Hand-over note, after the visit to the group's automation department

They want a six-axis tabletop collaborative robot arm with a suction tool. It will work at hand-assembly benches, beside seated operators and without a fence, picking small parts from a tray and setting them down. Their own people will build 40 a year for benches across their plants, teach each arm by leading it by hand, and repair it.

What it must do:
- Carry 1 kg on the tool face, with its centre 860 mm from the shoulder axis.
- Pick parts of up to 0.4 kg from above, by a flat spot 25 mm across. House vacuum is 0.7 bar below atmosphere.
- Turn at 90°/s at base, shoulder and elbow, and at 150°/s in the wrist. The base must sweep 300°.
- Return to a taught point within 1 mm.
- Weigh under 12 kg, so that one person can lift it onto a bench.

What it must fit:
- Bench plates with four M6 clearance holes on a 90 mm circle and two 5 mm dowels on a 120 mm circle. The foot, with the connectors mounted in it, stays within a 200 mm circle.
- Tools to ISO 9409-1-31.5-4-M5. The suction tool must come off by hand. Later grippers will want 24 V and signals at the tool face.
- A 24 V, 400 W supply and a two-channel stop button. These and the vacuum source stand outside; there is no room for a cabinet.

Working beside people:
- It must notice a hand near any moving part before it touches it.
- It must hold its load when power goes or the stop is pressed, and a trapped person must be freed without drive power.
- No electric cable may hang outside, where sleeves catch. An air tube may.
- Operators must see from a light that it is live.

The benches are indoors and dry. A fitter must be able to swap a failed joint as one unit, with hand tools.

**Design reasoning**

**What the arm has to hold**

The worst case is the arm stretched out level with 1 kg at the cup. I take 1.5 kg for the upper arm, 2.1 kg for elbow and forearm, and 2.0 kg for the wrist with its tool.

- Shoulder: 9.81 × (1.5 × 0.2 + 2.1 × 0.5 + 2.0 × 0.75 + 1 × 0.865) = 36.4, say 37 N m.
- Elbow: 9.81 × (2.1 × 0.1 + 2.0 × 0.35 + 0.465) = 13.5, say 14 N m.
- Forearm roll: an estimated 3.7 N m from the sideways offset and 1.8 N m from a tool square to the forearm, so √(3.7² + 1.8²) = 4.1 N m.

**1. Links side by side, so that the arm folds**

Links in one plane, held in forks, would stop the forearm against the upper arm. I set the upper arm's tube 139 mm beside the base axis and bring the forearm back into the base's plane. The elbow then turns ±150°. The wrist steps out 148 mm, so with the roll joint at zero the tool's axis passes only 9 mm from the line of the upper arm's tube.

Axis lengths of 400, 325 and 140 mm put the cup 865 mm out. The shoulder axis is 206 mm above the bench, where the shoulder joint passes 40 mm over the base joint's board and leaves room for leads.

**2. One hollow joint in three sizes**

Planetary gears with 5 arcmin of play would lose 865 × 0.00145 = 1.3 mm at the cup, more than the whole allowance. I use strain wave gears with frameless motors on hollow shafts, so that wires run through every axis. With 70 % efficiency:

| Axis | Needs | Motor × ratio × 0.7 | Rated / peak |
|---|---|---|---|
| Base | acceleration only | 0.30 × 100: 21 N m | 21 / 37 |
| Shoulder | 37 N m | 0.77 × 100: 54 N m | 47 / 65 |
| Elbow | 14 N m | 0.30 × 100: 21 N m | 21 / 37 |
| Roll | 4.1 N m | 0.10 × 100: 7 N m | 5 / 11 |
| Pitch | 1.8 N m | 0.10 × 100: 7 N m | 5 / 11 |
| Tool | 0.2 N m | 0.10 × 50: 3.5 N m | 3.5 / 5.5 |

The stretched arm has about 2.5 kg m² about the base, so 21 N m brings it to 90°/s in about 0.2 s.

Crossed roller bearings carry the three large outputs, and double-row ball bearings the wrist. A gap of 0.05 mm in a race 42 mm across would tip the tool by 1 mm. A shim chosen beside each ring therefore clamps it with 0.02 to 0.03 mm of nip.

Each joint has one encoder on the motor and one on the output. A 19-bit output step is 0.01 mm at the cup.

**3. An aluminium skeleton under loose covers**

Load-bearing covers would save the tubes. But a closed nylon oval of 130 × 92 × 2.5 mm has a bending stiffness of 1.7 GPa × 1.7 × 10⁶ mm⁴ = 2.9 kN m². A 50.8 × 1.6 mm aluminium tube has 5.2 kN m², and the covers must also open for repair. So the tube carries the load. At the shoulder's 65 N m peak it sees 65,000 / 2,950 = 22 MPa, a fifth of the 105 MPa or so at which weld-softened 6061 yields. Fatigue at the welds has still to be worked out.

The tube is welded between two hubs. Twelve M4 at 4 kN hold the shoulder hub by friction: 12 × 4,000 × 0.15 × 0.0225 = 162 N m. A screw head alone would press 177 MPa into the softened floor, so a stainless ring spreads the load.

The forearm is a 57.15 mm tube, welded at the elbow and bonded into the roll joint's flange over 18 mm. The base upright and both wrist brackets are cut from extruded angle, which gives two square faces in one piece. Two sheet cheeks brace the upright.

**4. Wires that twist but don't stretch**

A jacketed power cable through the base joint would twist as one thick body. Four loose 2.2 mm cores, tied only at the foot and above the joint, see 1.1 × 2.97 / 119 = 2.7 % of shear at ±170°. The bend in the foot pays out as they wind round each other. The other bores carry signals from board to board, and power in fused branches.

**5. Brakes that a fault cannot keep open**

Every motor has a spring-applied brake. At the shoulder 0.6 × 100 = 60 N m holds 1.6 times the load. One stop channel opens the motor rail. The other opens the line that feeds the brakes and enables the bridges.

A sunk button in the shoulder's back lifts the brakes briefly from the logic supply, so that a person can be freed in small steps.

**6. A skin that senses**

A pressure skin reacts only once it is touched. I bond twenty foam-and-copper electrodes inside the covers, read by six boards, to sense a hand by capacitance. Nylon covers let the field through; metal ones would not.

**7. A tool that comes off by hand**

A threaded collar clamps the suction tool to the flange, which also has the ISO holes and six spring contacts. The 19 mm cup fits the 25 mm spot and pulls 232 mm² × 0.07 N/mm² = 16 N. Its 6 mm tube runs outside.

**Making 40 a year**

- Fourteen covers, caps and hatch: PA12, sintered and painted. No mould is justified, and ribs, posts and lips come in one piece. The walls are 2.5 mm. The upper arm's inner half is about 520 mm long and needs a large print bed.
- Joint housings, gear cases, shields: turned 6061. Motor and output shafts: turned 7075.
- Arm and forearm hubs: turned, then welded. Seats and bolt circles are cut afterwards, because welding moves them.
- Cheeks, board tray, pressure rings and shield plates: laser-cut sheet.
- Collar: turned acetal. Shoulder face: laser-cut acrylic. Light diffuser: printed resin.
- Bought: gears, motors, bearings, brakes, encoder rings, processor, fan, fittings and screws.

**Assembly and service**

1. Build, thread and run in each joint on the bench.
2. Bolt the base joint to the upright and the foot to the joint. Feed the supply cores through and push their contacts into the plugs.
3. Add the shoulder joint, cheeks, rear shell, fan and boards.
4. Bolt on the upper arm with its inner shell, then the forearm with its two joints and covers.
5. Add the wrist brackets, joints, tool face and covers.
6. Close the upper arm and shoulder, then fit the tool.

The shoulder's magnetic face opens without tools onto the boards. The fan comes out from behind.

**Check against the brief**

- 1 kg at 860 mm: met by calculation at 865 mm, with every joint under its rating. Catalogue ratings need confirming before ordering, and the shoulder motor's heat in a long hold is to be tested.
- 0.4 kg parts: met, with four times the weight in pull. Held sideways, the cup is good for only 0.2 kg. Heavier parts need a gripper, whose own weight counts toward the 1 kg.
- Speeds: met by the drive ratings, 90°/s in the three large joints and at least 150°/s in the wrist, but the skin's sensing distance, still to be tested, may hold the stretched arm below 90°/s. That would miss the brief: the skin must then sense further, or the group must say whether a slower arm will do, which I have yet to ask. The shoulder needs 37 × 1.57 / 0.7 = 83 W of its 120 W.
- Base sweep: met, 340° for the 300° asked. The wire wants a twist test.
- Return within 1 mm: to be tested.
- Mass: met. The budget is 8.9 kg; the pieces add up to about 10 kg, under the limit of 12 kg.
- Bench space: met. The foot is 142 mm across and the supply plug reaches 85 mm from the axis, where the circle allows 100 mm. The cables' own connectors reach further.
- Bench and tool patterns, hand-released tool, 24 V and signals: met. The foot has four M6 on 90 mm and two 5 mm dowel holes on 120 mm, the flange four M5 on 31.5 mm. The live light shows to one side only; the elbow cap faces the other way and needs one too.
- 400 W: met narrowly. (14 + 0.3 + 2) A × 24 V = 391 W, if the controller holds the motors to 14 A and lifts the brakes at rest. The users of the 2 A logic rail must be added up, to show what it and its 0.08 mm² wires leave for a gripper.
- Noticing a hand: missed at the tool, which has no electrode. Coverage elsewhere is partial, and sensing distance is to be tested. The tool needs an electrode round its body, and the bare covers need more. Swinging down at 90°/s, the stretched arm leaves 47 − 37 = 10 N m of the shoulder's rating to brake with, and stops in 2.5 × 1.57 / 10 = 0.39 s. It runs on 0.865 × 1.57 × 0.39 / 2 = 0.26 m, and further if the elbow turns too and while the skin reacts, so the controller must slow it wherever the skin senses less far than all this together.
- Holding without power: met by calculation for the arm, with 60 N m of brake against 37 N m at the shoulder. The cup keeps its part only if the outside vacuum and its valve stay on. The valve must pass vacuum when its current fails, and a tank behind a non-return valve must outlast the pump.
- Freeing a person: to be tried with the logic supply on, while someone holds the arm up, since it sinks a little each time the brakes lift. In a full power cut it needs a 24 V pack on the logic plug. A selector must free one joint at a time, so that the base can swing aside while the shoulder stays locked, and the pack must stay wired in.
- No electric cables outside: met above the foot, where all wires run in bores or under covers. The three cables to the foot need clips that hold them flat on the bench. The vacuum tube must slide in its clips for wide moves.
- Teaching by hand: to be tested. No joint has a torque sensor, so the controller must judge a push from motor current and the two encoders. The skin must be muted meanwhile, which calls for an enabling switch near the tool.
- Joint swap: to be tried. The base joint is slower, since contacts must be drawn from their plugs.

Other weak spots are the printed snap hooks, the end shields' play in their housings and a thin hidden rim on the shoulder cover. I must work out the hooks' strain and what the play does to the motors' air gap, and thicken the rim.

The model that follows has none of these changes yet. Its release waits for all of them, the speed limit and the parts that stand outside included. Before anyone works beside the arm, I must also time how long the cup holds, and try whether one helper can lift the arm off a trapped hand.

design.py (build123d, millimetres) builds the pieces and their assembly, and ends with product, the parts list, where each made piece names the folder of its shop programs. Its other words: bodies: what moves as one, the first standing still; joins: how the copies of a body hold; joints: a tree, each at 0 in the pose drawn; couples: gears, screws, belts and cables; cables: drawn only; order: each copy with the way it comes from, and how far; show: about six seconds of the product at work; stands: false if it is held, hung or bolted down; mounted: what a wall, door or bench holds; yearly: how many are made in a year; spec: the ratings, loads, sizes and flows of such a product; drives: what moves each axis; tools: tool points with their payload; unit: two parts of one bought reducer or screw. Part 1 of 4:

FILE: design.py
"""Six-axis tabletop collaborative arm with a capacitive skin and a suction tool: 1 kg at 860 mm."""
import functools
import math
from bisect import bisect
from collections import defaultdict, namedtuple
from types import SimpleNamespace

from build123d import *


# ---------------------------------------------------------------- axes and pose
SHOULDER_HEIGHT, UPPER_ARM, FOREARM, WRIST_OFFSET = 206, 400, 325, 148
UPPER_RISE, FOREARM_FALL, TOOL_TURN = 39, 46, 35  # degrees
SEAM_1, SEAM_2, SEAM_3, SEAM_4, SEAM_5, SEAM_6 = 23, 102, 78, 256, 70, 81  # where the shells of two links meet
RUNNING_GAP = 1
J1_FACE, ARM_FACE, J4_FACE, J5_SEAT, J6_SEAT = 30, 110, -46, 34, 28  # output faces and housing seats

# Each link has X along it, Y along the level axes and Z across.
WORLD = Location()
SHOULDER = Rot(0, -90, 0)
UPPER = Pos(0, 0, SHOULDER_HEIGHT) * Rot(0, -UPPER_RISE, 0)
FORE = UPPER * Pos(UPPER_ARM, 0, 0) * Rot(0, UPPER_RISE + FOREARM_FALL, 0)
BEND = FORE * Pos(FOREARM, 0, 0)
WRIST = BEND * Rot(0, 90 - FOREARM_FALL, 0)

# ---------------------------------------------------------------- shells
WALL, SEAM_GAP, LAP, TONGUE, PLAY = 2.5, 0.4, 3, 1.6, 0.3  # wall, lap, the cover's tongue over it and the play between two prints
FOOT_R, NECK_R, ELBOW_R, ROLL_R, PITCH_R, COLLAR_R = 71, 72, 48, 48.5, 48, 38
FACE_END, LIGHT_END, FAR_END, TOP_END = (168, -105, -78), (-8, -59, -108), (395, 186, 70), (-68, WRIST_OFFSET, 180)  # x, y, outward angle
RIM = 6  # reach of the round edge at a cap
CAP, CAP_INSET, FACE_INSET, CAP_OPENING = 3, 0.8, 1.6, 38
HOOK_ANGLES, HOOK_LENGTH, HOOK_WIDTH, HOOK_ROOT, HOOK_THICK, BARB, BARB_SLOPE = (60, 120, 240, 300), 11, 8, 1.9, 1.1, 0.8, 0.7
BAR_APOTHEM, BAR_DOTS, DOT_PITCH, DOT = 31, 11, 2.5, 5.2
LIGHT_POSTS_R, LIGHT_BOARD_DEPTH, LIGHT_BOARD_APOTHEM = 16, 8, 35
UPPER_SPLIT, PANEL_SPLIT, PANEL_CORNER = (168, 134), 6, 20  # y at both axes; y; radius
POST, FIXING_POST, POST_FLOOR = 9, 12, 3  # screw posts between two shells, and from a shell to its bracket
UPPER_RIBS, FORE_RIBS, RIB, RIB_POSTS = (105, 325), (75, 209), 8, 36
PAD, PAD_SQUEEZE, PAD_ANGLE = 3, 0.6, 80
BEND_POSTS, BEND_FIXINGS = [(35, -8), (-57, 33), (33, 47)], [(-42, J5_SEAT - 4), (-13, J5_SEAT - 4), (-42, 4)]
WRIST_POSTS, WRIST_FIXINGS = [(-31, 92), (-44, 177), (44, 117), (44, 179)], [(J6_SEAT - 4, 85), (J6_SEAT - 4, 135)]
WRIST_STAY, WRIST_STAY_X, WRIST_STAY_PITCH = 9.525, -22, 28  # a square bar across the tool carrier, for the wrist housing's third screw
COVER_LUGS, LUG_Y = [(x, z) for x in (132, 212) for z in (-80, 80)], -4
SHELL_FIXINGS, SHELL_POST = [(x, z) for x in (-39, 39) for z in (92, 245)], (12, 30)
MAGNETS = [(u, v) for u in (-72, 72) for v in (-58, 58)]
SENSING_AT = {"upper arm cover": (190, 184, 0), "upper arm shell": (190, 125, 43), "forearm": (170, 38, 0), "wrist bend": (-24, -1, -35), "wrist": (-4, 101, -35)}
SKIN_PLUG, SKIN_PLUGS = (3, 4, 10), {"wrist bend": (39, 10), "wrist": (-39, 101)}  # in-line plugs, each on a rib at its cover's rim
SKIN_LEAD_Y, FILM, FILM_MARGIN = 174, 1.6, 7  # an electrode keeps this margin from a parting
FAN, FAN_THICK, FAN_BORE, FAN_PITCH, FAN_AT = 50, 10, 47, 40, (178, 34, 80)  # in the shoulder's back
FAN_WELL_WALL, FAN_WELL_FLOOR, FAN_LEAD, FAN_WINDOW = 2, 7, -10, 10
VENT, VENT_PITCH, OUTLET_AT, OUTLET_LENGTH, OUTLETS = 3, 5, (104, -42), 52, 7
BUTTON_AT, BUTTON_WELL, BUTTON_NECK, BUTTON_PANEL = (112, 32, 79), 22, 7, 4  # sunk in the shoulder's back

# ---------------------------------------------------------------- frame, boards and tool
FOOT_HEIGHT, FOOT_POCKET, FOOT_RIB, FOOT_RIM, PLUG_Z = 22, 18, 14, 6, 11  # pockets and plug
SMALL_PLUGS_X, SMALL_PLUGS_Y = -66.5, 18  # the valve's socket and the logic plug, either side of the supply plug
UPPER_TUBE, FORE_TUBE, TUBE_WALL, UPPER_TUBE_Y = 50.8, 57.15, 1.6, 139
ARM_HUB_D, FORE_HUB_D, HUB_FLOOR, PEG = 60, 74, 5, 6
PRESSURE_SHEET, PRESSURE_WIDTH = 2.28, 8.5  # the steel ring under the screws in a welded hub
WINDOW_X, WINDOW = 170, (40, 28, 8)  # hand hole in the forearm tube
TURRET_WIDTH, TURRET_THICK, TURRET_FRONT, TURRET_TOP, BRACKET_WIDTH, BRACKET_THICK = 92, 12, -45, 257, 64, 8
CHEEK_SHEET, CHEEK_TOP, CHEEK_BAND = 3.04, 244, 22
TURRET_WINDOW_Z, TURRET_WINDOW, RESISTOR_Z, CUT_OUT_AT = 114, (56, 48, 12), 153, (36, 133)
TRAY_SHEET, TRAY_HALF, TRAY_LIP, TRAY_Z, TRAY_WINDOW = 1.52, 62, 12, (66, TURRET_TOP), (100, 22, 4)
BOARD, ANCHOR_X = 1.6, -42
SUPPLY_CORE, SUPPLY_BEND = 2.2, 5  # a high-flex single core, 1.5 mm2 in strands of 0.08 under PTFE, and its bends' radius in diameters
SUPPLY_BUNDLE = SUPPLY_CORE * (1 + math.sqrt(2))  # four of them in a tie
LOGIC_CORE = 1.3  # the same wire in 0.34 mm2
SENSING_BOARD, SENSING_HOLES, SENSING_Z = (44, 22), [(-17, 0), (17, 0)], 89
INTERCONNECT, INTERCONNECT_HOLES, INTERCONNECT_Z = (108, 68), [(u, v) for u in (-49, 49) for v in (-29, 5)], 137
HARNESS_V = 24  # the row of sockets behind the interconnect
HARNESS_U = {"shoulder power": -41, "base power": -27, "base signal": -17, "supply": -7, "logic": 5, "valve": 13, "shoulder signal": 22, "elbow power": 31, "resistor": 43}
SUPPLY_PEG = (5.33, 5.62, 1.8)  # from the middle of the Mega-Fit header, and across
INTERCONNECT_SOCKETS, TOOL_SOCKET = {"processor": (21, -4), "skin": (30, -29), "fan": (-46, -7), "release": (-46, -17)}, (0, 7)
CARD, CARD_AT, CARD_HOLES, CARD_PLUG, CARD_LIFT = (50, 30), (-12, -16), [(-20, -8), (20, -8)], (0, 10), 11
PROCESSOR_HOLES, PROCESSOR_Z = [(u, v) for u in (-39, 19) for v in (-24.5, 24.5)], 208
TOOL_THREAD, TOOL_D, TOOL_RIM = 66, 60, 64
HUB_END, TOOL_FACE, COLLAR_LIP, COLLAR_END, PORT, TOOL_END, CUP_END = 92, 98, 101.5, 105, 117.5, 126, 140  # from the pitch axis
COLLAR_TIP_R, COLLAR_RIBS, FLUTE_D, FLUTE_DEPTH, FLUTE_START = 35.5, 64, 4.763, 0.5, 84
CUP_OFFSET, PORT_FLAT = 21, 29
CLIPS = [(55, 146, -82), (120, 71, -33), (154, -86, -112), (102, -226, -112)]  # x, y, the way the tube runs

PITCH = {2.5: 0.45, 3: 0.5, 4: 0.7, 5: 0.8, 6: 1.0, 7: 0.75, 8: 1.0, 12: 1.0}
CLEARANCE, BOARD_HOLE, STUD = {2.5: 2.9, 3: 3.4, 4: 4.5, 5: 5.5}, {2.5: 2.7, 3: 3.2}, {2.5: 6, 4: 8}  # by thread
CORE_HOLE = {2.2: 1.7, 2.9: 2.3}  # for tapping screws in nylon
KEY, KEY_SEAT, KEY_LENGTH, KEY_DEPTH = 2, 1.98, 6, 1.2  # DIN 6885, seat P9
REAM_STOCK = 0.2  # a reamed hole is drilled so much smaller
SLIP, DOWEL_PLAY = 0.04, 0.02  # comes off every pilot and bonded seat; a bought dowel's free end gets a larger reamer
PRESS, DOWEL_PRESS = 0.01, 0.02  # interference of a bearing's outer ring (half of it on the inner), and of a dowel
SHIELD_SHEET, SLEEVE_WALL = 0.76, 0.2
# Both encoder rings have poles of 1.28, whose field dies out within 2 mm, and each is read by a differential Hall array.
# The output ring has a nonius of 32 and 31 pole pairs, absolute to 19 bits; the motor ring has 42, six for each of the rotor's seven.
OUTPUT_RING, MOTOR_RING, SENSOR_R = (15, 29, 1.5), (31.5, 37), {"JOINT": 11.2, "MOTOR": 15.3}
ENCODER_HUB, ENCODER_RING, SENSOR_ROOM = 4.5, 6.6, 1.4  # on the shaft, past its end, and on to the board
ENCODER_LIP = 1  # from the wire tube's end, which the output ring's hub stops on, to that ring's face
SET_SCREW, SET_SCREW_LENGTH = 2.5, 3
CUP_WASHER, NIP, SPIGOT, TUBE_SEAT = 2, 0.02, 2, 12  # an output bearing's ring with its shim is wider than its seat by the nip
SHIM, SHIM_PLAY = 0.1, 0.4  # beside a ring of full width; its play clears the seat's corner
STATOR_WALL, SPACER_LAND = 2.5, 10  # a housing's waist, and the rim behind it that takes the board's spacers
LEAD_ANGLE, LEAD_NOTCH, BRAKE_ANGLE, SIGNAL_ANGLES = 230, 5, 108, {"bore": 45, "link": 135}  # round a module's axis
CLAMP_FOOT, CLAMP_ARM, CLAMP_TONGUE, CLAMP_WIDTH = 7, 2.2, 10.5, 6
SHIELD_FLANGE, END_FLOAT, SPRING_ROOM = 2, 0.5, 1.5


# ---------------------------------------------------------------- joint modules
def module_sizes(**sizes):
    """A joint module. Its z runs from the output face back to the drive board."""
    m = SimpleNamespace(**sizes)
    m.flange_front = m.face - 1.5
    m.flange_back = m.flange_front + m.flange_thick
    m.spline_z, m.cup_z = m.face - m.spline, m.face - m.gear_length
    m.washer_z = m.cup_z - CUP_WASHER
    m.race_z, m.tube_z = m.washer_z - m.race[2], m.washer_z - TUBE_SEAT
    m.shim_z = m.race_z - SHIM
    m.shims = {"Inner": (m.race[0] + SHIM_PLAY, m.shoulders[0]), "Outer": (m.shoulders[1], m.race[1] - SHIM_PLAY)}
    m.cap_z, m.case = m.face + m.gear_thread - m.gear_bolts[3], m.gear_bolts[0] + 6
    m.seal_z = m.face + 2
    m.bearing_z = m.seal_z + m.seal[2] + 1
    m.stator_z = m.bearing_z + m.bearing[2] + 1
    m.rotor_z = m.stator_z + (m.stator_length - m.stack) / 2
    m.shield_z = m.stator_z + m.stator_length + 2
    m.rear_z = m.shield_z + END_FLOAT  # the rear bearing slides in the end shield, and a wave spring preloads both bearings
    m.shield_seat = END_FLOAT + m.bearing[2] + SPRING_ROOM
    m.shield_thick = m.shield_seat + 1.5
    m.brake_z = m.shield_z + m.shield_thick
    m.housing_end = m.brake_z - SHIELD_FLANGE
    m.waist = m.stator_z - 3, m.housing_end - SPACER_LAND
    m.shaft_start, m.shaft_end = min(m.spline_z, m.face - KEY_LENGTH), m.brake_z + m.brake[1] + 0.5 + ENCODER_HUB
    m.tube, m.tube_bearing_z = m.tube_bearing[0], m.shaft_end - m.tube_bearing[2]
    m.ring_face = m.shaft_end + ENCODER_RING
    m.board_z = m.ring_face + SENSOR_ROOM
    m.board_top = m.board_z + BOARD
    m.sleeve = math.ceil(m.sleeve_out + m.board_top + 0.4)
    m.notch_z, m.rim_r = m.shield_z + 1, m.board / 2 - 1.5  # the motor's lead leaves the housing, and passes the board
    m.keys = [(m.cam_seat / 2, m.face - 2.2), (m.rotor_seat / 2, m.rotor_z + m.stack / 2 + 0.5), (m.bearing[0] / 2, m.brake_z + 4)]
    return m


# Bearings and seals are (bore, outside, width); bolt circles (diameter, count, thread, screw length); springs (bore, outside, strip, newtons).
LARGE = dict(family="large", output_pilot=20, dowel=(3, 12), dowel_out=6, gear_thread=6, wire_bore=9.525, sleeve_out=6,
             tube_bearing=(12, 18, 4), bearing=(20, 32, 7), seal=(20, 28, 4), shaft_bore=13, cam_seat=18, collar=23.5, rotor_seat=22,
             stator=(32, 50), body=62, spacer_r=28, lead_r=22, brake=(48, 13), brake_bolts=(43, 2, 2.5, 20),
             board=65, socket_r=27, skin_socket=(8.5, 26), motor_plug=17.5, spring=(25, 31.6, 0.5, 80), bearing_names=("6804", "6701"))
SMALL = dict(family="small", output_pilot=12, dowel=(2.5, 10), dowel_out=4.5, gear_thread=4.5, wire_bore=6.35, sleeve_out=9,
             tube_bearing=(8, 12, 3.5), bearing=(15, 24, 5), seal=(15, 21, 3), shaft_bore=8.8, cam_seat=13, collar=17.5, rotor_seat=16,
             stator=(24, 38), body=49, spacer_r=21.8, lead_r=16, brake=(36, 11), brake_bolts=(31.5, 2, 2.5, 16),
             board=51, socket_r=21, skin_socket=(11.5, -16), motor_plug=8, spring=(18.5, 23.6, 0.3, 30), bearing_names=("6802", "MR128"))
# The first line of each size has the faces of the flat cup component set CSD-25, -20 or -14-2A, whose cup's bore passes the wire tube.
# The second has its output bearing and that bearing's shoulders: crossed rollers CRBH 4010 A and 3010 A, and the double row 3805.
SIZE_25 = module_sizes(**LARGE, size=25, gear=85, gear_length=17, spline=7, gear_bolts=(75, 12, 3, 40), cup=63, boss=(20, 40, 2), cup_bolts=(30, 9, 5, 12),
                       race=(40, 65, 10), shoulders=(47, 59), output=56, output_bolts=(45, 12, 4, 14),
                       face=36.5, flange=88, flange_thick=8, pilot=66, mount_bolts=(78, 6, 4, 18), from_behind=True, stack=20, stator_length=27)
SIZE_20 = module_sizes(**LARGE, size=20, gear=70, gear_length=14, spline=6, gear_bolts=(62, 12, 3, 35), cup=51, boss=(16, 32, 2), cup_bolts=(24, 9, 4, 12),
                       race=(30, 55, 10), shoulders=(37, 48), output=46, output_bolts=(36, 8, 4, 14),
                       face=33.5, flange=86, flange_thick=6, pilot=70, mount_bolts=(80, 6, 3, 12), from_behind=False, stack=8, stator_length=15)
SIZE_14 = module_sizes(**SMALL, size=14, gear=50, gear_length=11, spline=4.5, gear_bolts=(44, 6, 3, 30), cup=35.5, boss=(11, 23, 1.4), cup_bolts=(17, 9, 3, 8),
                       race=(25, 37, 10), shoulders=(28, 34), output=30, output_bolts=(21, 6, 3, 14),
                       face=30, flange=64, flange_thick=4.5, pilot=52, mount_bolts=(58, 4, 2.5, 10), from_behind=False, stack=6, stator_length=12)


def facing(origin, z, x):
    return Plane(origin=origin, z_dir=z, x_dir=x)


PX, PY, PZ = Vector(1, 0, 0), Vector(0, 1, 0), Vector(0, 0, 1)
J5_FACE, J6_FACE = J5_SEAT + SIZE_14.flange_back, J6_SEAT + SIZE_14.flange_back
# The output face of each module, in the link that carries its housing and in the link that it turns.
J1_IN, J1_OUT = facing((0, 0, J1_FACE), PZ, -PX), facing((0, 0, J1_FACE), PZ, PX)
J2_IN, J2_OUT = facing((0, ARM_FACE, SHOULDER_HEIGHT), -PY, -PX), facing((0, ARM_FACE, 0), -PY, PX)
J3_IN, J3_OUT = facing((0, ARM_FACE, 0), -PY, -PX), facing((UPPER_ARM, ARM_FACE, 0), -PY, -PX)
J4_IN, J4_OUT = facing((FOREARM + J4_FACE, 0, 0), -PX, -PY), facing((J4_FACE, 0, 0), -PX, PZ)
J5_IN, J5_OUT = facing((0, J5_FACE, 0), -PY, PX), facing((0, J5_FACE, 0), -PY, PZ)
J6_IN = facing((J6_FACE, WRIST_OFFSET, 0), -PX, PZ)
TOOL = WRIST * facing((0, WRIST_OFFSET, 0), PX, -PY).location * Rot(0, 0, TOOL_TURN)  # z from the pitch axis to the cup
J6_OUT = facing((0, 0, J6_FACE), -PZ, PX)
TURRET_BASE, TURRET_BACK = J1_FACE + SIZE_20.flange_back, ARM_FACE - SIZE_25.flange_back
STAY_FIXING = [(WRIST_STAY_X, J5_FACE + BRACKET_THICK + WRIST_STAY / 2)]
TRAY_PLANE = facing((0, TURRET_FRONT, 0), -PY, PX)


# ---------------------------------------------------------------- the skin: limbs through rows of sections, blended and lofted
def oval(a, b=None, n=2):
    """A section of half sizes a, in the link's plane, and b, across it. n: 2 is an ellipse, 3 is full."""
    return lambda c, s: (abs(c / a) ** n + abs(s / (b or a)) ** n) ** (-1 / n)


def hexagon(apothem, n=14):
    """A section of six flats. The higher n, the tighter its corners."""
    sides = [(math.cos(k * math.pi / 3), math.sin(k * math.pi / 3)) for k in range(3)]
    return lambda c, s: apothem * sum(abs(c * p + s * q) ** n for p, q in sides) ** (-1 / n)


def eased(stations, values, x):
    """A fair curve through the values at the stations."""
    last = len(stations) - 1
    k = min(max(bisect(stations, x) - 1, 0), last - 1)
    h = stations[k + 1] - stations[k]
    p, q = ((values[j] - values[i]) / (stations[j] - stations[i]) * h for i, j in ((max(k - 1, 0), k + 1), (k, min(k + 2, last))))
    t = (x - stations[k]) / h
    if not 0 <= t <= 1:
        return values[k] + p * t if t < 0 else values[k + 1] + q * (t - 1)
    return (1 - t) ** 2 * ((1 + 2 * t) * values[k] + t * p) + t * t * ((3 - 2 * t) * values[k + 1] + (t - 1) * q)


def limb(along, rows, low=-math.inf, high=math.inf, edge=0):
    """A body along "x" or "y" through rows (station, centre, section), as the distance and the way out to a point.
    Past low and high it closes as a barrel, or flat with that edge radius."""
    stations, centres, sections = zip(*rows)

    def away(x, y, z):
        s, u = (x, y) if along == "x" else (y, x)
        past, u = s - min(max(s, low), high), u - eased(stations, centres, s) or 1e-6
        w = z if edge else math.hypot(z, past)
        r = math.hypot(u, w)
        d = r - eased(stations, [section(u / r, w / r) for section in sections], s)
        if edge:
            side = max(d + edge, 1e-6)
            d, u, z = math.hypot(side, past) - edge, u / r * side, z / r * side
        k = math.hypot(past, u, z)
        return d, ((past / k, u / k, z / k) if along == "x" else (u / k, past / k, z / k))
    return away


def pebble(x0, y0, n, *flats):
    """A symmetric body of flats (angle round Y, lean toward Y, distance from the centre), its edges rounded as n says."""
    sides = [tuple(PX.rotate(Axis.Z, lean).rotate(Axis.Y, t) / d) for a, lean, d in flats for t in {a, -a}]

    def away(x, y, z):
        shares = [max((x - x0) * p + (y - y0) * q + z * r, 1e-3) for p, q, r in sides]
        size = sum(share ** n for share in shares) ** (1 / n)
        out = [sum((share / size) ** (n - 1) * side[k] for share, side in zip(shares, sides)) for k in range(3)]
        slope = math.hypot(*out)
        return (size - 1) / max(slope, 0.006), [v / slope for v in out]
    return away


def end_cut(x, y, angle):
    """The flat that a cap's round edge runs out into."""
    c, s = math.cos(math.radians(angle)), math.sin(math.radians(angle))
    return lambda px, py, pz: ((px - x) * c + (py - y) * s - 0.15 * RIM, (c, s, 0))


def end_gate(end, back=0):
    x, y, angle = end
    return x - back * math.cos(math.radians(angle)), y - back * math.sin(math.radians(angle)), angle + 90, angle - 90


def end_plane(end):
    x, y, angle = end
    return facing((x, y, 0), PX.rotate(Axis.Z, angle), PX.rotate(Axis.Z, angle + 90))


class Skin:
    """A trunk, with branches blended on and trims rounded off by their radii. It is lofted along runs of gates
    (x, y, left angle, right angle): sections about a point, folded at a fork so that three runs meet in a saddle."""

    def __init__(self, trunk, branches, trims, runs):
        self.trunk, self.branches, self.trims, self.runs = trunk, branches, trims, runs

    def away(self, x, y, z):
        d, way = self.trunk(x, y, z)
        for branch, radius in self.branches:
            e, other = branch(x, y, z)
            k = 1 + radius * (1 - sum(a * b for a, b in zip(way, other)))
            d = min(d, e) - max(k - abs(d - e), 0) ** 2 / (4 * k)
        for trim, k in self.trims:
            e = trim(x, y, z)[0]
            d = max(d, e) + max(k - abs(d - e), 0) ** 2 / (4 * k)
        return d

    @functools.cache
    def reach(self, start, way):
        """How far the surface is from a point inside, and its normal where it is met."""
        at = lambda r: [p + r * w for p, w in zip(start, way)]
        r, d = 0, self.away(*start)
        while d < 0:
            before, inside, r = r, d, r + max(-0.9 * d, 2)
            d = self.away(*at(r))
        while abs(d) > 1e-6:
            before, inside, r = r, d, r - d * (r - before) / (d - inside)
            d = self.away(*at(r))
        x, y, z = at(r)
        normal = Vector(self.away(x + 0.01, y, z) - d, self.away(x, y + 0.01, z) - d, self.away(x, y, z + 0.01) - d).normalized()
        return r, normal

    def point(self, start, way, depth):
        r, normal = self.reach(start, way)
        return Vector(start) + Vector(way) * (r - depth / normal.dot(Vector(way)))

    def half_section(self, x, y, angle, depth, steps=24):
        c, s = math.cos(math.radians(angle % 360)), math.sin(math.radians(angle % 360))
        ways = [(c * math.sin(t), s * math.sin(t), math.cos(t)) for t in (k * math.pi / steps for k in range(steps // 2 + 1))]
        top = [self.point((x, y, 0), way, depth) for way in ways]
        normal = self.reach((x, y, 0), ways[0])[1]
        lead = Vector(c, s, -(normal.X * c + normal.Y * s) / normal.Z) * (top[0].Z * math.pi / steps)
        points = top + [Vector(p.X, p.Y, -p.Z) for p in top[-2::-1]]
        return Edge.make_spline(points, [lead, Vector(-lead.X, -lead.Y, lead.Z)], parameters=list(range(steps + 1)), scale=False)

    def section(self, gate, depth):
        return Wire([self.half_section(*gate[:2], angle, depth) for angle in gate[2:]])

    def between(self, a, b, t):
        """The gate that lies a share t of the way from a to b, on both flanks."""
        mix = lambda p, q: p + (q - p) * t
        flank = lambda gate, side: self.point((*gate[:2], 0), tuple(PX.rotate(Axis.Z, gate[side])), 0)
        centre = mix(Vector(a[:2]), Vector(b[:2]))
        aims = [mix(flank(a, side), flank(b, side)) - centre for side in (2, 3)]
        return centre.X, centre.Y, *(math.degrees(math.atan2(aim.Y, aim.X)) for aim in aims)

    @functools.cache
    def lofts(self, depth):
        faces = []
        for run in self.runs:
            steps = {3: 12, 4: 8}.get(len(run), 7)
            gates = [self.between(a, b, k / steps) if k else a for a, b in zip(run, run[1:]) for k in range(steps)] + [run[-1]]
            faces += Shell.make_loft([self.section(gate, depth) for gate in gates]).faces()
        return faces

    @functools.cache
    def solid(self, depth=0, wall=0):
        """All that lies deeper than depth, or only a wall of it."""
        ends = [gate for run in self.runs for gate in (run[0], run[-1])]
        rims = [Face(self.section(gate, depth), [self.section(gate, depth + wall)] if wall else [])
                for gate in ends if sum(other[:2] == gate[:2] for other in ends) == 1]
        return Solid(Shell(rims + self.lofts(depth) + (self.lofts(depth + wall) if wall else [])))


SHOULDER_SKIN = Skin(
    pebble(160, -20, 18, (0, -2, 128), (44, 5, 132), (90, 4, 93), (0, -22, 142), (35, -25, 134), (90, -13, 120), (144, -39, 133),
           (22, 20, 153), (66, 20, 130), (90, 45, 136), (0, 90, 110)),
    [(limb("y", [(50, SHOULDER_HEIGHT, oval(80, 83)), (SEAM_2, SHOULDER_HEIGHT, oval(NECK_R))], low=72), 13)],
    [(limb("x", [(SEAM_1, 0, oval(FOOT_R)), (46, -12, oval(128, 81, 2.4)), (90, -40, oval(185, 96, 2.8)), (290, -60, oval(300, 140, 2.8))]), 10)],
    [[(130, -14, 0, -138), (150, -58, 5, -154), end_gate(FACE_END)],
     [(130, -14, 125, 0), (160, 50, 140, 5), (182, 76, 162, 1), (SHOULDER_HEIGHT, SEAM_2, 180, 0)],
     [(130, -14, 222, 125), (70, -14, 241, 112), (SEAM_1, -14, 270, 90)]])
UPPER_SKIN = Skin(
    limb("x", [(0, 162, oval(48, 70, 2.7)), (200, 150, oval(46, 65, 2.7)), (UPPER_ARM, 139, oval(42, 52, 2.8))], 0, UPPER_ARM - 10),
    [(limb("y", [(SEAM_2, 0, oval(NECK_R)), (162, 0, oval(70))], high=162, edge=30), 15),
     (limb("y", [(SEAM_3, UPPER_ARM, oval(ELBOW_R)), (135, 398, hexagon(49, 7)), (FAR_END[1], FAR_END[0], hexagon(45))]), 22)],
    [(end_cut(*FAR_END), RIM)],
    [[(0, 176, -40, -225), (0, 138, -21, -199), (0, SEAM_2 + RUNNING_GAP, 0, -180)],
     [(0, 176, 135, -40), (60, 170, 105, -52), (200, 159, 90, -90), (345, 148, 122, -122), (398, 143, 135, -133)],
     [(398, 143, 0, -133), (399, 110, 0, -152), (UPPER_ARM, SEAM_3 + RUNNING_GAP, 0, -180)],
     [(398, 143, 135, 0), end_gate(FAR_END, RIM)], [end_gate(FAR_END, RIM), end_gate(FAR_END)]])
FORE_SKIN = Skin(
    limb("x", [(0, -6, oval(55, 49, 3.6)), (65, -2, oval(50.5, 47.5, 3)), (150, 0, oval(47, 47, 2.6)), (SEAM_4, 0, oval(ROLL_R))], low=12),
    [(limb("y", [(LIGHT_END[1], LIGHT_END[0], hexagon(45.5, 12)), (10, -2, hexagon(48, 8)), (SEAM_3, 0, oval(ELBOW_R))]), 26)],
    [(end_cut(*LIGHT_END), RIM)],
    [[(-9, -8, 45, -38), (65, -8, 70, -70), (SEAM_4, -8, 90, -90)],
     [(-9, -8, 180, 45), (-9, 45, 180, 20), (-9, SEAM_3, 180, 0)],
     [(-9, -8, -38, -180), end_gate(LIGHT_END, RIM)], [end_gate(LIGHT_END, RIM), end_gate(LIGHT_END)]])
BEND_START = SEAM_4 + RUNNING_GAP - FOREARM
BEND_SKIN = Skin(
    limb("x", [(BEND_START, 0, oval(ROLL_R)), (0, 0, oval(52.5, 47, 2.2)), (50, 0, oval(52.5, 47, 2.2))], high=0),
    [(limb("y", [(0, 0, oval(46.5)), (SEAM_5, 0, oval(PITCH_R))], low=5), 20)], [],
    [[(BEND_START, 0, 90, -90), (-35, 0, 119, -75), (0, 0, 135, -45), (0, 35, 151, -15), (0, SEAM_5, 180, 0)]])
WRIST_SKIN = Skin(
    limb("x", [(TOP_END[0], WRIST_OFFSET, hexagon(46.5, 12)), (0, WRIST_OFFSET, oval(45, 48.5, 2.1)), (SEAM_6, WRIST_OFFSET, oval(COLLAR_R))]),
    [(limb("y", [(SEAM_5, 0, oval(PITCH_R)), (WRIST_OFFSET, 0, oval(47))], high=WRIST_OFFSET - 10), 18)],
    [(end_cut(*TOP_END), RIM)],
    [[(0, WRIST_OFFSET, -135, -45), (0, 108, -152, -28), (0, SEAM_5 + RUNNING_GAP, -180, 0)],
     [(0, WRIST_OFFSET, 90, -45), (40, WRIST_OFFSET, 90, -68), (SEAM_6, WRIST_OFFSET, 90, -90)],
     [(0, WRIST_OFFSET, 225, 90), (-30, WRIST_OFFSET, 241, 90), end_gate(TOP_END, RIM)], [end_gate(TOP_END, RIM), end_gate(TOP_END)]])


# ---------------------------------------------------------------- features
Turned = namedtuple("Turned", "start outside inside lead_in", defaults=[(), 0.3])  # steps (diameter, to z) from start
Holes = namedtuple("Holes", "plane spots d depth kind through", defaults=["drill", True])  # the plane looks out of the metal


def contour(shape):
    """Half the section of a turned shape as (r, z), with a lead-in on each outer corner."""
    def stairs(steps):
        return [(d / 2, z) for (d, end), start in zip(steps, [shape.start] + [z for _, z in steps]) for z in (start, end)]
    corners = stairs(shape.outside) + stairs(shape.inside or [(0, shape.outside[-1][1])])[::-1]
    points = []
    for a, b, c in zip(corners[-1:] + corners, corners, corners[1:] + corners):
        convex = (b[0] - a[0]) * (c[1] - b[1]) > (b[1] - a[1]) * (c[0] - b[0])
        size = shape.lead_in * (convex and b[0] > 0 and min(math.dist(a, b), math.dist(b, c)) > 2.2 * shape.lead_in)
        points += [tuple(q + (p - q) * size / math.dist(n, b) for p, q in zip(n, b)) for n in (a, c)] if size else [b]
    return points


def turn(shape):
    with BuildSketch(Plane.XZ) as profile:
        Polygon(*contour(shape), align=None)
    revolve(profile.sketch, Axis.Z)


def pins(plane, spots, d, length, mode=Mode.ADD):
    with BuildSketch(plane) as circles:
        with Locations(*spots):
            Circle(d / 2)
    extrude(circles.sketch, amount=length, mode=mode)


def drill(*patterns):
    for h in patterns:
        pins(h.plane, h.spots, h.d, -h.depth, Mode.SUBTRACT)
        if h.kind == "tap" and not h.through:
            pins(h.plane, h.spots, h.d - PITCH[h.d], -h.depth - 3 * PITCH[h.d], Mode.SUBTRACT)
        if h.kind == "ream" and not h.through:
            pins(h.plane, h.spots, h.d - REAM_STOCK, -h.depth - 1, Mode.SUBTRACT)


def block(x, y, z, mode=Mode.ADD):
    with Locations((sum(x) / 2, sum(y) / 2, sum(z) / 2)):
        Box(abs(x[1] - x[0]), abs(y[1] - y[0]), abs(z[1] - z[0]), mode=mode)


def circle_of(diameter, count, first=0):
    return [(diameter / 2 * math.cos(a), diameter / 2 * math.sin(a)) for a in (math.radians(first + 360 * k / count) for k in range(count))]


def up(z):
    return Plane.XY.offset(z)


def down(z):
    return facing((0, 0, z), -PZ, PX)


def flipped(plane, offset=0):
    return facing(plane.offset(offset).origin, -plane.z_dir, plane.x_dir)


CENTRE = [(0, 0)]


def output_spots(m):
    return circle_of(*m.output_bolts[:2], 180 / m.output_bolts[1])


def cup_spots(m):
    return circle_of(*m.cup_bolts[:2])


def mount_spots(m):
    return circle_of(*m.mount_bolts[:2], 180 / m.mount_bolts[1])


def gear_spots(m):
    return circle_of(*m.gear_bolts[:2], 180 / m.gear_bolts[1])


def brake_spots(m):
    return circle_of(*m.brake_bolts[:2])


def spacer_spots(m):
    return circle_of(2 * m.spacer_r, 3, 90)


def output_seat(m, plane, thick):
    """Pilot bore, screw holes and dowel hole where a link lies on a module's output."""
    return [Holes(plane, CENTRE, m.output_pilot, thick, "bore"), Holes(plane, output_spots(m), CLEARANCE[m.output_bolts[2]], thick),
            Holes(plane, [(m.output_bolts[0] / 2, 0)], m.dowel[0] + DOWEL_PLAY, thick, "ream")]


def mount_holes(m, plane, depth, tapped, through=True):
    d = m.mount_bolts[2]
    return Holes(plane, mount_spots(m), d, depth, "tap", through) if tapped else Holes(plane, mount_spots(m), CLEARANCE[d], depth)


def housing_seat(m, plane, thick, through=True):
    """Pilot bore, screw holes and dowel hole where a module's flange lies on a link."""
    seat = flipped(plane, m.flange_back)
    return [Holes(seat, CENTRE, m.pilot, thick, "bore"), mount_holes(m, seat, thick, not m.from_behind, through),
            Holes(seat, [(m.mount_bolts[0] / 2, 0)], m.dowel[0] - DOWEL_PRESS, thick, "ream", through)]


# ---------------------------------------------------------------- shells, printed in PA12 and painted
def cover_side(grow):
    return Solid.make_box(400, 200, 300, Plane((-50, grow - 200, -150)))


def outer_side(grow):
    way = Vector(UPPER_ARM, UPPER_SPLIT[1] - UPPER_SPLIT[0]).normalized()
    return Solid.make_box(600, 150, 200, facing(Vector(0, UPPER_SPLIT[0] - grow, -100) - way * 100, PZ, way))


def panel_side(grow):
    with BuildPart() as side:
        with BuildSketch(Plane((150, PANEL_SPLIT + 75, 0))):
            RectangleRounded(300 + 2 * grow, 150 + 2 * grow, PANEL_CORNER + grow)
        extrude(amount=80, both=True)
    return side.part


def under_side(grow):
    return Solid.make_box(300, 400, 100, Plane((-150, -100, grow - 100)))


def lipped_half(skin, side):
    """The wall outside a cover's side, with a lip that reaches under the cover."""
    add(skin.solid(0, WALL) - side(SEAM_GAP / 2))
    add(skin.solid(TONGUE + PLAY, 1.5 * WALL - TONGUE - PLAY) & (side(LAP + 2) - side(-LAP)))


def rebated_half(skin, side):
    """The wall on a cover's side, thinned where the lip lies."""
    add(skin.solid(0, WALL) & side(-SEAM_GAP / 2))
    add(skin.solid(TONGUE) - side(-LAP - SEAM_GAP), mode=Mode.SUBTRACT)


def inside_of(skin):
    """Ends ribs and posts within the wall."""
    add(skin.solid(WALL / 2), mode=Mode.INTERSECT)


def pilots(plane, spots, depth=8, screw=2.9):
    return Holes(plane, spots, CORE_HOLE[screw], depth)


def wells(plane, spots):
    """Screw holes through a post's floor, and the wells that lead to them from outside."""
    pins(plane, spots, 3.3, POST_FLOOR, Mode.SUBTRACT)
    pins(plane.offset(POST_FLOOR), spots, 6.4, 70, Mode.SUBTRACT)


def cap_ledge(end):
    """The ledge that a cap lies on, deeper where its hooks catch."""
    plane = end_plane(end)
    with BuildSketch(plane.offset(-1)) as ledge:
        Circle(60)
        RegularPolygon(CAP_OPENING, 6, major_radius=False, rotation=30, mode=Mode.SUBTRACT)
    extrude(ledge.sketch, amount=-CAP - 1)
    with BuildSketch(plane.offset(-CAP)) as catches:
        with Locations(*[Rot(0, 0, a) * Pos(CAP_OPENING + 2, 0) for a in HOOK_ANGLES]):
            Rectangle(4, HOOK_WIDTH + 4)
    extrude(catches.sketch, amount=-HOOK_LENGTH)


def cap_recess(skin, end, inset=CAP_INSET):
    out = end_plane(end).z_dir
    extrude(Face(skin.section(end_gate(end), inset)).translate(out), amount=CAP + 1, dir=-out, mode=Mode.SUBTRACT)


def cap_outline(skin, end, inset):
    return Face(skin.section(end_gate(end), inset)).moved(end_plane(end).location.inverse())


def saddles(stations, tube, y, side):
    """Ribs that grip a link's tube: from the shell's side with a peg each, from the cover's side through a pad."""
    for x in stations:
        block((x - RIB / 2, x + RIB / 2), (y + side * 14, y + side * 80), (-RIB_POSTS, RIB_POSTS))
    pins(Plane.YZ, [(y, 0)], tube + 2 * (PAD - PAD_SQUEEZE) * (side > 0), UPPER_ARM, Mode.SUBTRACT)
    if side < 0:
        pins(level(y - tube / 2 - 1), [(x, 0) for x in stations], PEG - 2 * PLAY, 4)


def make_pad(tube):
    with BuildPart() as pad:
        with BuildSketch(Plane.XY.rotated((-PAD_ANGLE / 2, 0, 0))):
            with Locations((0, (tube + PAD) / 2)):
                Rectangle(RIB, PAD)
        revolve(axis=Axis.X, revolution_arc=PAD_ANGLE)
    return pad.part


def level(y):
    """A plane across the level axes that looks toward +Y."""
    return facing((0, y, 0), PY, PX)


def rib_posts(stations):
    return [(x, v) for x in stations for v in (-RIB_POSTS, RIB_POSTS)]


def sensing_plane(shell):
    looks = {"upper arm shell": (PY, -PX), "wrist bend": (PZ, PY), "wrist": (PZ, PY)}.get(shell, (-PY, PX))
    return facing(SENSING_AT[shell], *looks)


def skin_plug_plane(link):
    """On the plug's rib, level with the cover's rim. Its x points away from the wall."""
    x, y = SKIN_PLUGS[link]
    return facing((x, y, 0), PZ, PX * -math.copysign(1, x))


def sensing_posts(link):
    return [tuple(sensing_plane(link).from_local_coords(hole))[:2] for hole in SENSING_HOLES]


def vents(plane, lengths):
    """A row of slots, too narrow for a finger."""
    with BuildSketch(plane) as slots:
        for k, length in enumerate(lengths):
            with Locations((VENT_PITCH * (k - (len(lengths) - 1) / 2), 0)):
                SlotOverall(length, VENT, rotation=90)
    extrude(slots.sketch, amount=30, mode=Mode.SUBTRACT)


UPPER_POSTS = level(150)
LUG_PLANE = flipped(level(LUG_Y))
FAN_PLANE, FAN_HOLES = facing(FAN_AT, -PZ, PX), [(u * FAN_PITCH / 2, v * FAN_PITCH / 2) for u in (-1, 1) for v in (-1, 1)]
FAN_SEAT, BUTTON_PLANE = FAN_PLANE.offset(FAN_THICK), Plane(BUTTON_AT)


def fan_square(plane, grow=0):
    with BuildSketch(plane) as square:
        RectangleRounded(FAN + 2 * grow, FAN + 2 * grow, 4 + grow)
    return square.sketch

def make_shoulder_shell():
    fixings, spots = flipped(level(TURRET_BACK)), [(z, x) for x, z in SHELL_FIXINGS]
    with BuildPart() as shell:
        with BuildSketch(fixings):
            with Locations(*spots):
                Circle(SHELL_POST[0] / 2)
            with Locations(*[Pos(SHOULDER_HEIGHT, 0) * Rot(0, 0, angle) * Pos(75, 0) for angle in (-45, 45)]):
                Rectangle(40, RIB)  # from the upper posts to the neck's wall
        extrude(amount=-SHELL_POST[1])
        pins(LUG_PLANE, COVER_LUGS, POST, -16)
        for x, z in COVER_LUGS:
            block((x - 2, x + 2), (1, LUG_Y + 16), (z, 1.25 * z))
        extrude(fan_square(FAN_SEAT.offset(FAN_WELL_FLOOR), PLAY + FAN_WELL_WALL), amount=-40)
        pins(BUTTON_PLANE.offset(-BUTTON_PANEL), CENTRE, BUTTON_WELL + 2 * WALL, 25)
        inside_of(SHOULDER_SKIN)
        lipped_half(SHOULDER_SKIN, cover_side)
        extrude(fan_square(FAN_SEAT, PLAY), amount=-30, mode=Mode.SUBTRACT)
        with Locations(FAN_PLANE.location * Pos(FAN_LEAD, FAN / 2, FAN_THICK / 2)):
            Box(FAN_WINDOW, FAN_WINDOW, FAN_THICK, mode=Mode.SUBTRACT)  # passes the fan's plug
        pins(BUTTON_PLANE, CENTRE, BUTTON_WELL, 25, Mode.SUBTRACT)
        drill(pilots(fixings, spots, 9), pilots(LUG_PLANE, COVER_LUGS), Holes(BUTTON_PLANE, CENTRE, BUTTON_NECK + PLAY, BUTTON_PANEL),
              Holes(flipped(FAN_SEAT), CENTRE, FAN_BORE, FAN_WELL_FLOOR), pilots(flipped(FAN_SEAT), FAN_HOLES, FAN_WELL_FLOOR))
    return shell.part


def make_fan_hatch():
    """A grille that lies flush in the shoulder's back. Its four screws hold the fan too, which lifts out of its well behind it."""
    back = Plane(FAN_AT)
    with BuildPart() as hatch:
        extrude(fan_square(back), amount=20)
        add(SHOULDER_SKIN.solid(), mode=Mode.INTERSECT)
        add(SHOULDER_SKIN.solid(WALL) & Solid.make_cylinder(FAN_BORE / 2, 20, back), mode=Mode.SUBTRACT)
        vents(back, [round(2 * math.sqrt((FAN_BORE / 2 - 1.5) ** 2 - (VENT_PITCH * k) ** 2)) for k in range(-4, 5)])
        wells(back, FAN_HOLES)
    return hatch.part


def make_shoulder_cover():
    face = end_plane(FACE_END)
    with BuildPart() as cover:
        with BuildSketch(face.offset(-1)):
            Circle(140)
            add(cap_outline(SHOULDER_SKIN, FACE_END, 7), mode=Mode.SUBTRACT)
            with Locations(*[Pos(1.13 * u, 1.13 * v) * Rot(0, 0, math.degrees(math.atan2(v, u))) for u, v in MAGNETS]):
                Rectangle(24, 9)
        extrude(amount=-CAP - 2)
        pins(face.offset(-1), MAGNETS, 11, -CAP - 7)
        pins(LUG_PLANE, COVER_LUGS, POST, POST_FLOOR)
        for x, z in COVER_LUGS:
            block((x - 4, x + 4), (LUG_Y - POST_FLOOR, LUG_Y), (z, 1.25 * z))
        inside_of(SHOULDER_SKIN)
        rebated_half(SHOULDER_SKIN, cover_side)
        cap_recess(SHOULDER_SKIN, FACE_END, FACE_INSET)
        vents(Plane((*OUTLET_AT, 70)), [OUTLET_LENGTH] * OUTLETS)
        drill(Holes(face.offset(-CAP), MAGNETS, 6.4, 6), Holes(LUG_PLANE.offset(POST_FLOOR), COVER_LUGS, 3.3, POST_FLOOR))
    return cover.part


def make_shoulder_face():
    with BuildPart() as plate:
        extrude(cap_outline(SHOULDER_SKIN, FACE_END, FACE_INSET + SEAM_GAP), amount=CAP, dir=-PZ)
    return plate.part


def make_upper_arm_shell():
    with BuildPart() as shell:
        saddles(UPPER_RIBS, UPPER_TUBE, UPPER_TUBE_Y, -1)
        pins(UPPER_POSTS, rib_posts(UPPER_RIBS), POST, -70)
        pins(sensing_plane("upper arm shell"), SENSING_HOLES, 7, -20)
        inside_of(UPPER_SKIN)
        lipped_half(UPPER_SKIN, outer_side)
        drill(pilots(UPPER_POSTS, rib_posts(UPPER_RIBS)), pilots(sensing_plane("upper arm shell"), SENSING_HOLES, 6, 2.2))
    return shell.part


def make_upper_arm_cover():
    with BuildPart() as ribs:
        saddles(UPPER_RIBS, UPPER_TUBE, UPPER_TUBE_Y, 1)
        pins(UPPER_POSTS, rib_posts(UPPER_RIBS), POST, 70)
        pins(sensing_plane("upper arm cover"), SENSING_HOLES, 7, -20)
        cap_ledge(FAR_END)
        inside_of(UPPER_SKIN)
    with BuildPart() as cover:
        rebated_half(UPPER_SKIN, outer_side)
        add(ribs.part)
        cap_recess(UPPER_SKIN, FAR_END)
        wells(UPPER_POSTS, rib_posts(UPPER_RIBS))
        drill(pilots(sensing_plane("upper arm cover"), SENSING_HOLES, 6, 2.2))
    return cover.part


def make_forearm_shell():
    with BuildPart() as shell:
        saddles(FORE_RIBS, FORE_TUBE, 0, -1)
        pins(level(PANEL_SPLIT), rib_posts(FORE_RIBS), POST, -70)
        cap_ledge(LIGHT_END)
        inside_of(FORE_SKIN)
        lipped_half(FORE_SKIN, panel_side)
        cap_recess(FORE_SKIN, LIGHT_END)
        drill(pilots(level(PANEL_SPLIT), rib_posts(FORE_RIBS)))
    return shell.part


def make_forearm_panel():
    with BuildPart() as ribs:
        saddles(FORE_RIBS, FORE_TUBE, 0, 1)
        pins(level(PANEL_SPLIT), rib_posts(FORE_RIBS), POST, 70)
        pins(sensing_plane("forearm"), SENSING_HOLES, 7, -20)
        inside_of(FORE_SKIN)
    with BuildPart() as panel:
        rebated_half(FORE_SKIN, panel_side)
        add(ribs.part)
        wells(level(PANEL_SPLIT), rib_posts(FORE_RIBS))
        drill(pilots(sensing_plane("forearm"), SENSING_HOLES, 6, 2.2))
    return panel.part


def make_wrist_half(skin, posts, fixings):
    """The half of the wrist bend or wrist housing that shows no screw holes outside. Three posts bear on the frame, across from the cover's screws."""
    with BuildPart() as half:
        pins(Plane.XY, posts, POST, 60)
        pins(up(BRACKET_WIDTH / 2), fixings, POST, 30)
        if skin is WRIST_SKIN:
            cap_ledge(TOP_END)
            add(under_side(0), mode=Mode.SUBTRACT)
        inside_of(skin)
        lipped_half(skin, under_side)
        if skin is WRIST_SKIN:
            cap_recess(skin, TOP_END)
        drill(pilots(up(8), posts))
    return half.part


def mirrored(spots):
    return [(u, -v) for u, v in spots]


def make_wrist_cover(skin, posts, fixings):
    """The half that is screwed to the bracket and to the other half, and carries a sensing board."""
    link = "wrist" if skin is WRIST_SKIN else "wrist bend"
    seat = sensing_plane(link)
    with BuildPart() as ribs:
        if skin is WRIST_SKIN:
            cap_ledge(TOP_END)
            add(under_side(-LAP - 1), mode=Mode.INTERSECT)
        pins(Plane.XY, posts, POST, -60)
        pins(up(-BRACKET_WIDTH / 2), fixings, FIXING_POST, -30)
        pins(seat, SENSING_HOLES, 7, -20)
        with BuildSketch(skin_plug_plane(link).offset(-LAP - 1)):
            Rectangle(16, SKIN_PLUG[1], align=(Align.MAX, Align.CENTER))
        extrude(amount=LAP + 1 - SKIN_PLUG[2])
        inside_of(skin)
    with BuildPart() as cover:
        rebated_half(skin, under_side)
        add(ribs.part)
        if skin is WRIST_SKIN:
            cap_recess(skin, TOP_END)
        wells(down(0), mirrored(posts))
        wells(down(-BRACKET_WIDTH / 2), mirrored(fixings))
        drill(pilots(seat, SENSING_HOLES, 6, 2.2))
    return cover.part


def make_cap(skin, end):
    """The hooks' sloping backs draw the cap onto its ledge, and let go when it is prised."""
    outer, tip, catch = CAP_OPENING - PLAY, CAP_OPENING + BARB, -CAP - HOOK_LENGTH
    with BuildPart() as cap:
        extrude(cap_outline(skin, end, CAP_INSET + PLAY), amount=CAP, dir=-PZ)
        for angle in HOOK_ANGLES:
            with BuildSketch(Plane.XZ.rotated((0, 0, angle))):
                Polygon((outer, -CAP), (outer - HOOK_ROOT - 0.5, -CAP), (outer - HOOK_ROOT, -CAP - 1), (outer - HOOK_THICK, catch - 3.5),
                        (outer - 0.3, catch - 3.5), (tip, catch - 1), (tip, catch - BARB * BARB_SLOPE), (outer, catch + PLAY * BARB_SLOPE), align=None)
            extrude(amount=HOOK_WIDTH / 2, both=True)
    return cap.part


def light_bars(dot):
    with BuildSketch() as bars:
        with PolarLocations(BAR_APOTHEM, 6):
            with GridLocations(0, DOT_PITCH, 1, BAR_DOTS):
                Circle(dot / 2)
    return bars.sketch


LIGHT_POSTS = circle_of(2 * LIGHT_POSTS_R, 3)


def make_light_cap():
    with BuildPart() as cap:
        add(make_cap(FORE_SKIN, LIGHT_END))
        extrude(light_bars(DOT), amount=-CAP, mode=Mode.SUBTRACT)
        pins(up(-CAP), LIGHT_POSTS, 6.5, CAP - LIGHT_BOARD_DEPTH)
        drill(pilots(down(-LIGHT_BOARD_DEPTH), LIGHT_POSTS, 6, 2.2))
    return cap.part


def make_diffuser():
    with BuildPart() as diffuser:
        extrude(light_bars(DOT - 2 * PLAY), amount=-CAP)
        with BuildSketch(up(-CAP)):
            RegularPolygon(BAR_APOTHEM + 4, 6, major_radius=False, rotation=30)
            RegularPolygon(BAR_APOTHEM - 4, 6, major_radius=False, rotation=30, mode=Mode.SUBTRACT)
        extrude(amount=-1.5)
    return diffuser.part


# An electrode is a sensing foil and a driven shield with foam between them: 0.7 pF a square centimetre, under 400 pF on a shield driver.
# It lies in a box, less the boxes, posts and sides that it is cut round. It is lifted off the wall by `lift` before it is drawn out.
Film = namedtuple("Film", "skin x y z grams notches posts sides lift", defaults=[(), (), (), None])
ANY = (-300, 500)


def round_ribs(stations, y=ANY):
    return [((x - RIB, x + RIB), y, (-RIB_POSTS - POST, RIB_POSTS + POST)) for x in stations]


def round_board(shell):
    x, _, z = SENSING_AT[shell]
    return [((x - 25, x + 25), ANY, (z - 8, z + 8))]


def near_end(end, depth):
    return Solid.make_cylinder(160, 100, end_plane(end).offset(-depth))


def upper_arm_films():
    """Four in each half, which meet at its sensing board."""
    middle, films = SENSING_AT["upper arm shell"][0], {}
    inner_side = Solid.make_box(600, 150, 200, Plane((-100, 60, -100))) - outer_side(-FILM_MARGIN)
    cap = Solid.make_cylinder(56, 40, end_plane(FAR_END).offset(-CAP - HOOK_LENGTH - 1))
    for end, x, rib, inward in (("root", (ANY[0], middle - 2), UPPER_RIBS[:1], 2), ("elbow", (middle + 2, ANY[1]), UPPER_RIBS[1:], -2)):
        for side, z, down_by in (("top", (2, 90), -3), ("bottom", (-90, -2), 3)):
            films[f"Upper arm inner {end} {side} electrode"] = Film(
                UPPER_SKIN, x, (SEAM_2 + 3 if end == "root" else SEAM_3 + 6, 200), z, 7, round_ribs(rib) + round_board("upper arm shell") * (side == "top"),
                sides=[outer_side(FILM_MARGIN)], lift=(inward, 6, down_by))
            films[f"Upper arm outer {end} {side} electrode"] = Film(
                UPPER_SKIN, x, ANY, z, 7, round_ribs(rib) + round_board("upper arm cover"), sides=[inner_side] + [cap] * (end == "elbow"))
    return films


ELECTRODES = {
    "Shoulder front electrode": Film(SHOULDER_SKIN, (60, 300), (-140, -12), (-120, -22), 9, sides=[near_end(FACE_END, 14)], lift=(-4, 0, 20)),
    "Shoulder rear electrode": Film(SHOULDER_SKIN, (128, 300), (-140, -12), (2, 120), 7, sides=[near_end(FACE_END, 14)], lift=(-4, 0, -20)),
    "Shoulder side electrode": Film(SHOULDER_SKIN, (60, 300), (14, 62), (-120, 40), 6, lift=(-12, 0, 17)),
    "Shoulder flank electrode": Film(SHOULDER_SKIN, (45, 124), (66, 100), (-72, 72), 5, [((84, 100), ANY, (z - 8, z + 8)) for z in (-39, 39)]),
    **upper_arm_films(),
    "Forearm elbow electrode": Film(FORE_SKIN, (-70, -10), (-22, 58), (-40, 40), 4, lift=(15, 0, 0)),
    "Forearm top electrode": Film(FORE_SKIN, (90, 252), (-60, -3), (3, 60), 5, round_ribs(FORE_RIBS[1:], (-60, -12))),
    "Forearm bottom electrode": Film(FORE_SKIN, (90, 252), (-60, -3), (-60, -3), 5, round_ribs(FORE_RIBS[1:], (-60, -12))),
    "Forearm inner electrode": Film(FORE_SKIN, (90, 145), (20, 60), (-24, 24), 2),
    "Wrist bend top electrode": Film(BEND_SKIN, (-65, 60), (-60, 22), (8, 60), 5, posts=BEND_POSTS + BEND_FIXINGS),
    "Wrist bend bottom electrode": Film(BEND_SKIN, (-65, 60), (-60, 20), (-60, -11), 5, posts=[*BEND_POSTS, *BEND_FIXINGS, *sensing_posts("wrist bend"), SKIN_PLUGS["wrist bend"]]),
    "Wrist front electrode": Film(WRIST_SKIN, (-36, 77), (128, 200), (8, 60), 5, posts=WRIST_POSTS + WRIST_FIXINGS),
    "Wrist rear electrode": Film(WRIST_SKIN, (-36, 77), (128, 200), (-60, -8), 5, posts=WRIST_POSTS + WRIST_FIXINGS)}


def make_electrode(name):
    film = ELECTRODES[name]
    with BuildPart() as electrode:
        block(film.x, film.y, film.z)
        for notch in film.notches:
            block(*notch, mode=Mode.SUBTRACT)
        if film.posts:
            pins(up(film.z[0]), film.posts, FIXING_POST + 3, film.z[1] - film.z[0], Mode.SUBTRACT)
        for side in film.sides:
            add(side, mode=Mode.SUBTRACT)
        add(film.skin.solid(WALL + 0.05, FILM), mode=Mode.INTERSECT)
    return electrode.part


def make_skin_plug():
    thick, wide, long = SKIN_PLUG
    with BuildPart() as plug:
        block((0, thick), (-wide / 2, wide / 2), (-long, 0))
    return plug.part


# ---------------------------------------------------------------- joint pieces that are turned
def housing_shape(m):
    return Turned(m.flange_front, [(m.flange, m.flange_back), (m.pilot - SLIP, m.stator_z - 3), (m.body, m.housing_end)],
                  [(m.gear, m.face), (m.cup + 3, m.face + 0.8), (m.cup - 1, m.seal_z), (m.seal[1], m.bearing_z - 1), (m.seal[1] - 1.5, m.bearing_z),
                   (m.bearing[1] - PRESS, m.stator_z - 1), (m.stator[1] - 3, m.stator_z), (m.stator[1], m.housing_end)])


def flange_holes_z(m):
    """Where the flange's holes begin. Those for screws from behind lie under the circular spline."""
    return m.face if m.from_behind else m.flange_front


def housing_holes(m):
    front, thick = down(flange_holes_z(m)), m.flange_back - flange_holes_z(m)
    return [Holes(down(m.face), gear_spots(m), m.gear_bolts[2], m.gear_thread + 1, "tap", m.gear_bolts[0] > m.pilot),
            mount_holes(m, front, thick, m.from_behind), Holes(front, [(m.mount_bolts[0] / 2, 0)], m.dowel[0] + DOWEL_PLAY, thick, "ream"),
            Holes(up(m.housing_end), spacer_spots(m), 2.5, 6.5, "tap", False)]


def lead_notch(r, z, depth):
    """Open to the rim, so that the motor's lead is laid in with its plug on."""
    with BuildSketch(up(z)) as notch:
        with PolarLocations(r + 10, 1, LEAD_ANGLE):
            SlotCenterToCenter(20, LEAD_NOTCH)
    extrude(notch.sketch, amount=depth, mode=Mode.SUBTRACT)


def make_housing(m):
    with BuildPart() as housing:
        turn(housing_shape(m))
        with BuildSketch(up(m.waist[0])):
            Circle(m.pilot / 2)
            Circle(m.stator[1] / 2 + STATOR_WALL, mode=Mode.SUBTRACT)
        extrude(amount=m.waist[1] - m.waist[0], mode=Mode.SUBTRACT)
        lead_notch(m.lead_r, m.notch_z, m.housing_end - m.notch_z)
        drill(*housing_holes(m))
    return housing.part


def end_shield_shape(m):
    return Turned(0, [(m.stator[1] - SLIP, m.shield_thick - SHIELD_FLANGE), (m.body, m.shield_thick)],
                  [(m.bearing[1] + SLIP / 2, m.shield_seat), (m.spring[0], m.shield_thick)])


def end_shield_holes(m):
    back, thick = up(m.shield_thick), m.shield_thick
    return [Holes(back, spacer_spots(m), CLEARANCE[2.5], SHIELD_FLANGE), Holes(back, brake_spots(m), 2.5, thick, "tap")]


def make_end_shield(m):
    with BuildPart() as shield:
        turn(end_shield_shape(m))
        lead_notch(m.lead_r, 0, m.shield_thick)
        drill(*end_shield_holes(m))
    return shield.part


def make_shield_plate(m):
    """Keeps the motor's field from the encoders."""
    with BuildPart() as plate:
        with BuildSketch():
            Circle(m.stator[1] / 2 - 0.5)
            Circle(m.bearing[1] / 2 + 0.3, mode=Mode.SUBTRACT)
        extrude(amount=SHIELD_SHEET)
        lead_notch(m.lead_r, 0, SHIELD_SHEET)
    return plate.part


def motor_shaft_shape(m):
    seat = m.bearing[0] + PRESS / 2
    return Turned(m.shaft_start, [(m.cam_seat - SLIP, m.face + 1), (m.seal[0] - SLIP, m.bearing_z - 0.5), (seat, m.stator_z - 1),
                                  (m.collar, m.rotor_z), (m.rotor_seat - SLIP, m.rear_z), (seat, m.rear_z + m.bearing[2] + 0.5), (m.bearing[0] - SLIP, m.shaft_end)],
                  [(m.shaft_bore, m.tube_bearing_z), (m.tube_bearing[1] - PRESS, m.shaft_end)])


def key_planes(m):
    return [facing((r - KEY_DEPTH, 0, z), PX, PZ) for r, z in m.keys]


def make_motor_shaft(m):
    with BuildPart() as shaft:
        turn(motor_shaft_shape(m))
        with BuildSketch(*key_planes(m)):
            SlotOverall(KEY_LENGTH, KEY_SEAT)
        extrude(amount=KEY, mode=Mode.SUBTRACT)
    return shaft.part


def make_turned(shape, holes=()):
    with BuildPart() as piece:
        turn(shape)
        drill(*holes)
    return piece.part


def output_shaft_shape(m):
    """Pilot and flange for the link, shoulder and seat for the output bearing, and the cup's pilot."""
    return Turned(-2, [(m.output_pilot - SLIP, 0), (m.output, m.race_z - 0.5), (m.shoulders[0], m.shim_z), (m.race[0] + PRESS / 2, m.washer_z - NIP),
                       (m.boss[0] - SLIP / 2, m.cup_z + m.boss[2])], [(m.wire_bore, m.tube_z), (m.tube, m.cup_z + m.boss[2])])


def output_shaft_holes(m):
    """The link's screws go through the flange where they pass the bearing's seat, and into blind holes where they don't."""
    through, reach = m.output_bolts[0] > m.race[0], m.cup_bolts[3] - m.boss[2] - CUP_WASHER
    return [Holes(down(0), output_spots(m), m.output_bolts[2], m.race_z, "tap", through),
            Holes(down(0), [(m.output_bolts[0] / 2, 0)], m.dowel[0] - DOWEL_PRESS, m.race_z, "ream", through),
            Holes(up(m.washer_z - NIP), cup_spots(m), m.cup_bolts[2], reach + 1.5 * PITCH[m.cup_bolts[2]], "tap", False)]


def make_output_shaft(m):
    return make_turned(output_shaft_shape(m), output_shaft_holes(m))


def wire_tube_shape(m):
    """Bonded into the output shaft. Its tip slides in the bearing that steadies the encoder ring."""
    end = m.ring_face - ENCODER_LIP
    return Turned(m.tube_z, [(m.tube - SLIP / 2, end)], [(m.wire_bore, end)], 0.15)


def make_wire_tube(m):
    return make_turned(wire_tube_shape(m))


def encoder_hub_shape(m):
    """Pushed home on the wire tube's end, it holds the output ring 0.5 from its chip."""
    bore, _, thick = OUTPUT_RING
    end = ENCODER_RING - 0.2
    return Turned(1, [(bore + 5, ENCODER_RING - thick), (bore - SLIP, end)], [(m.tube, ENCODER_RING - ENCODER_LIP), (m.wire_bore + 0.1, end)], 0.15)


def make_encoder_hub(m):
    return make_turned(encoder_hub_shape(m))
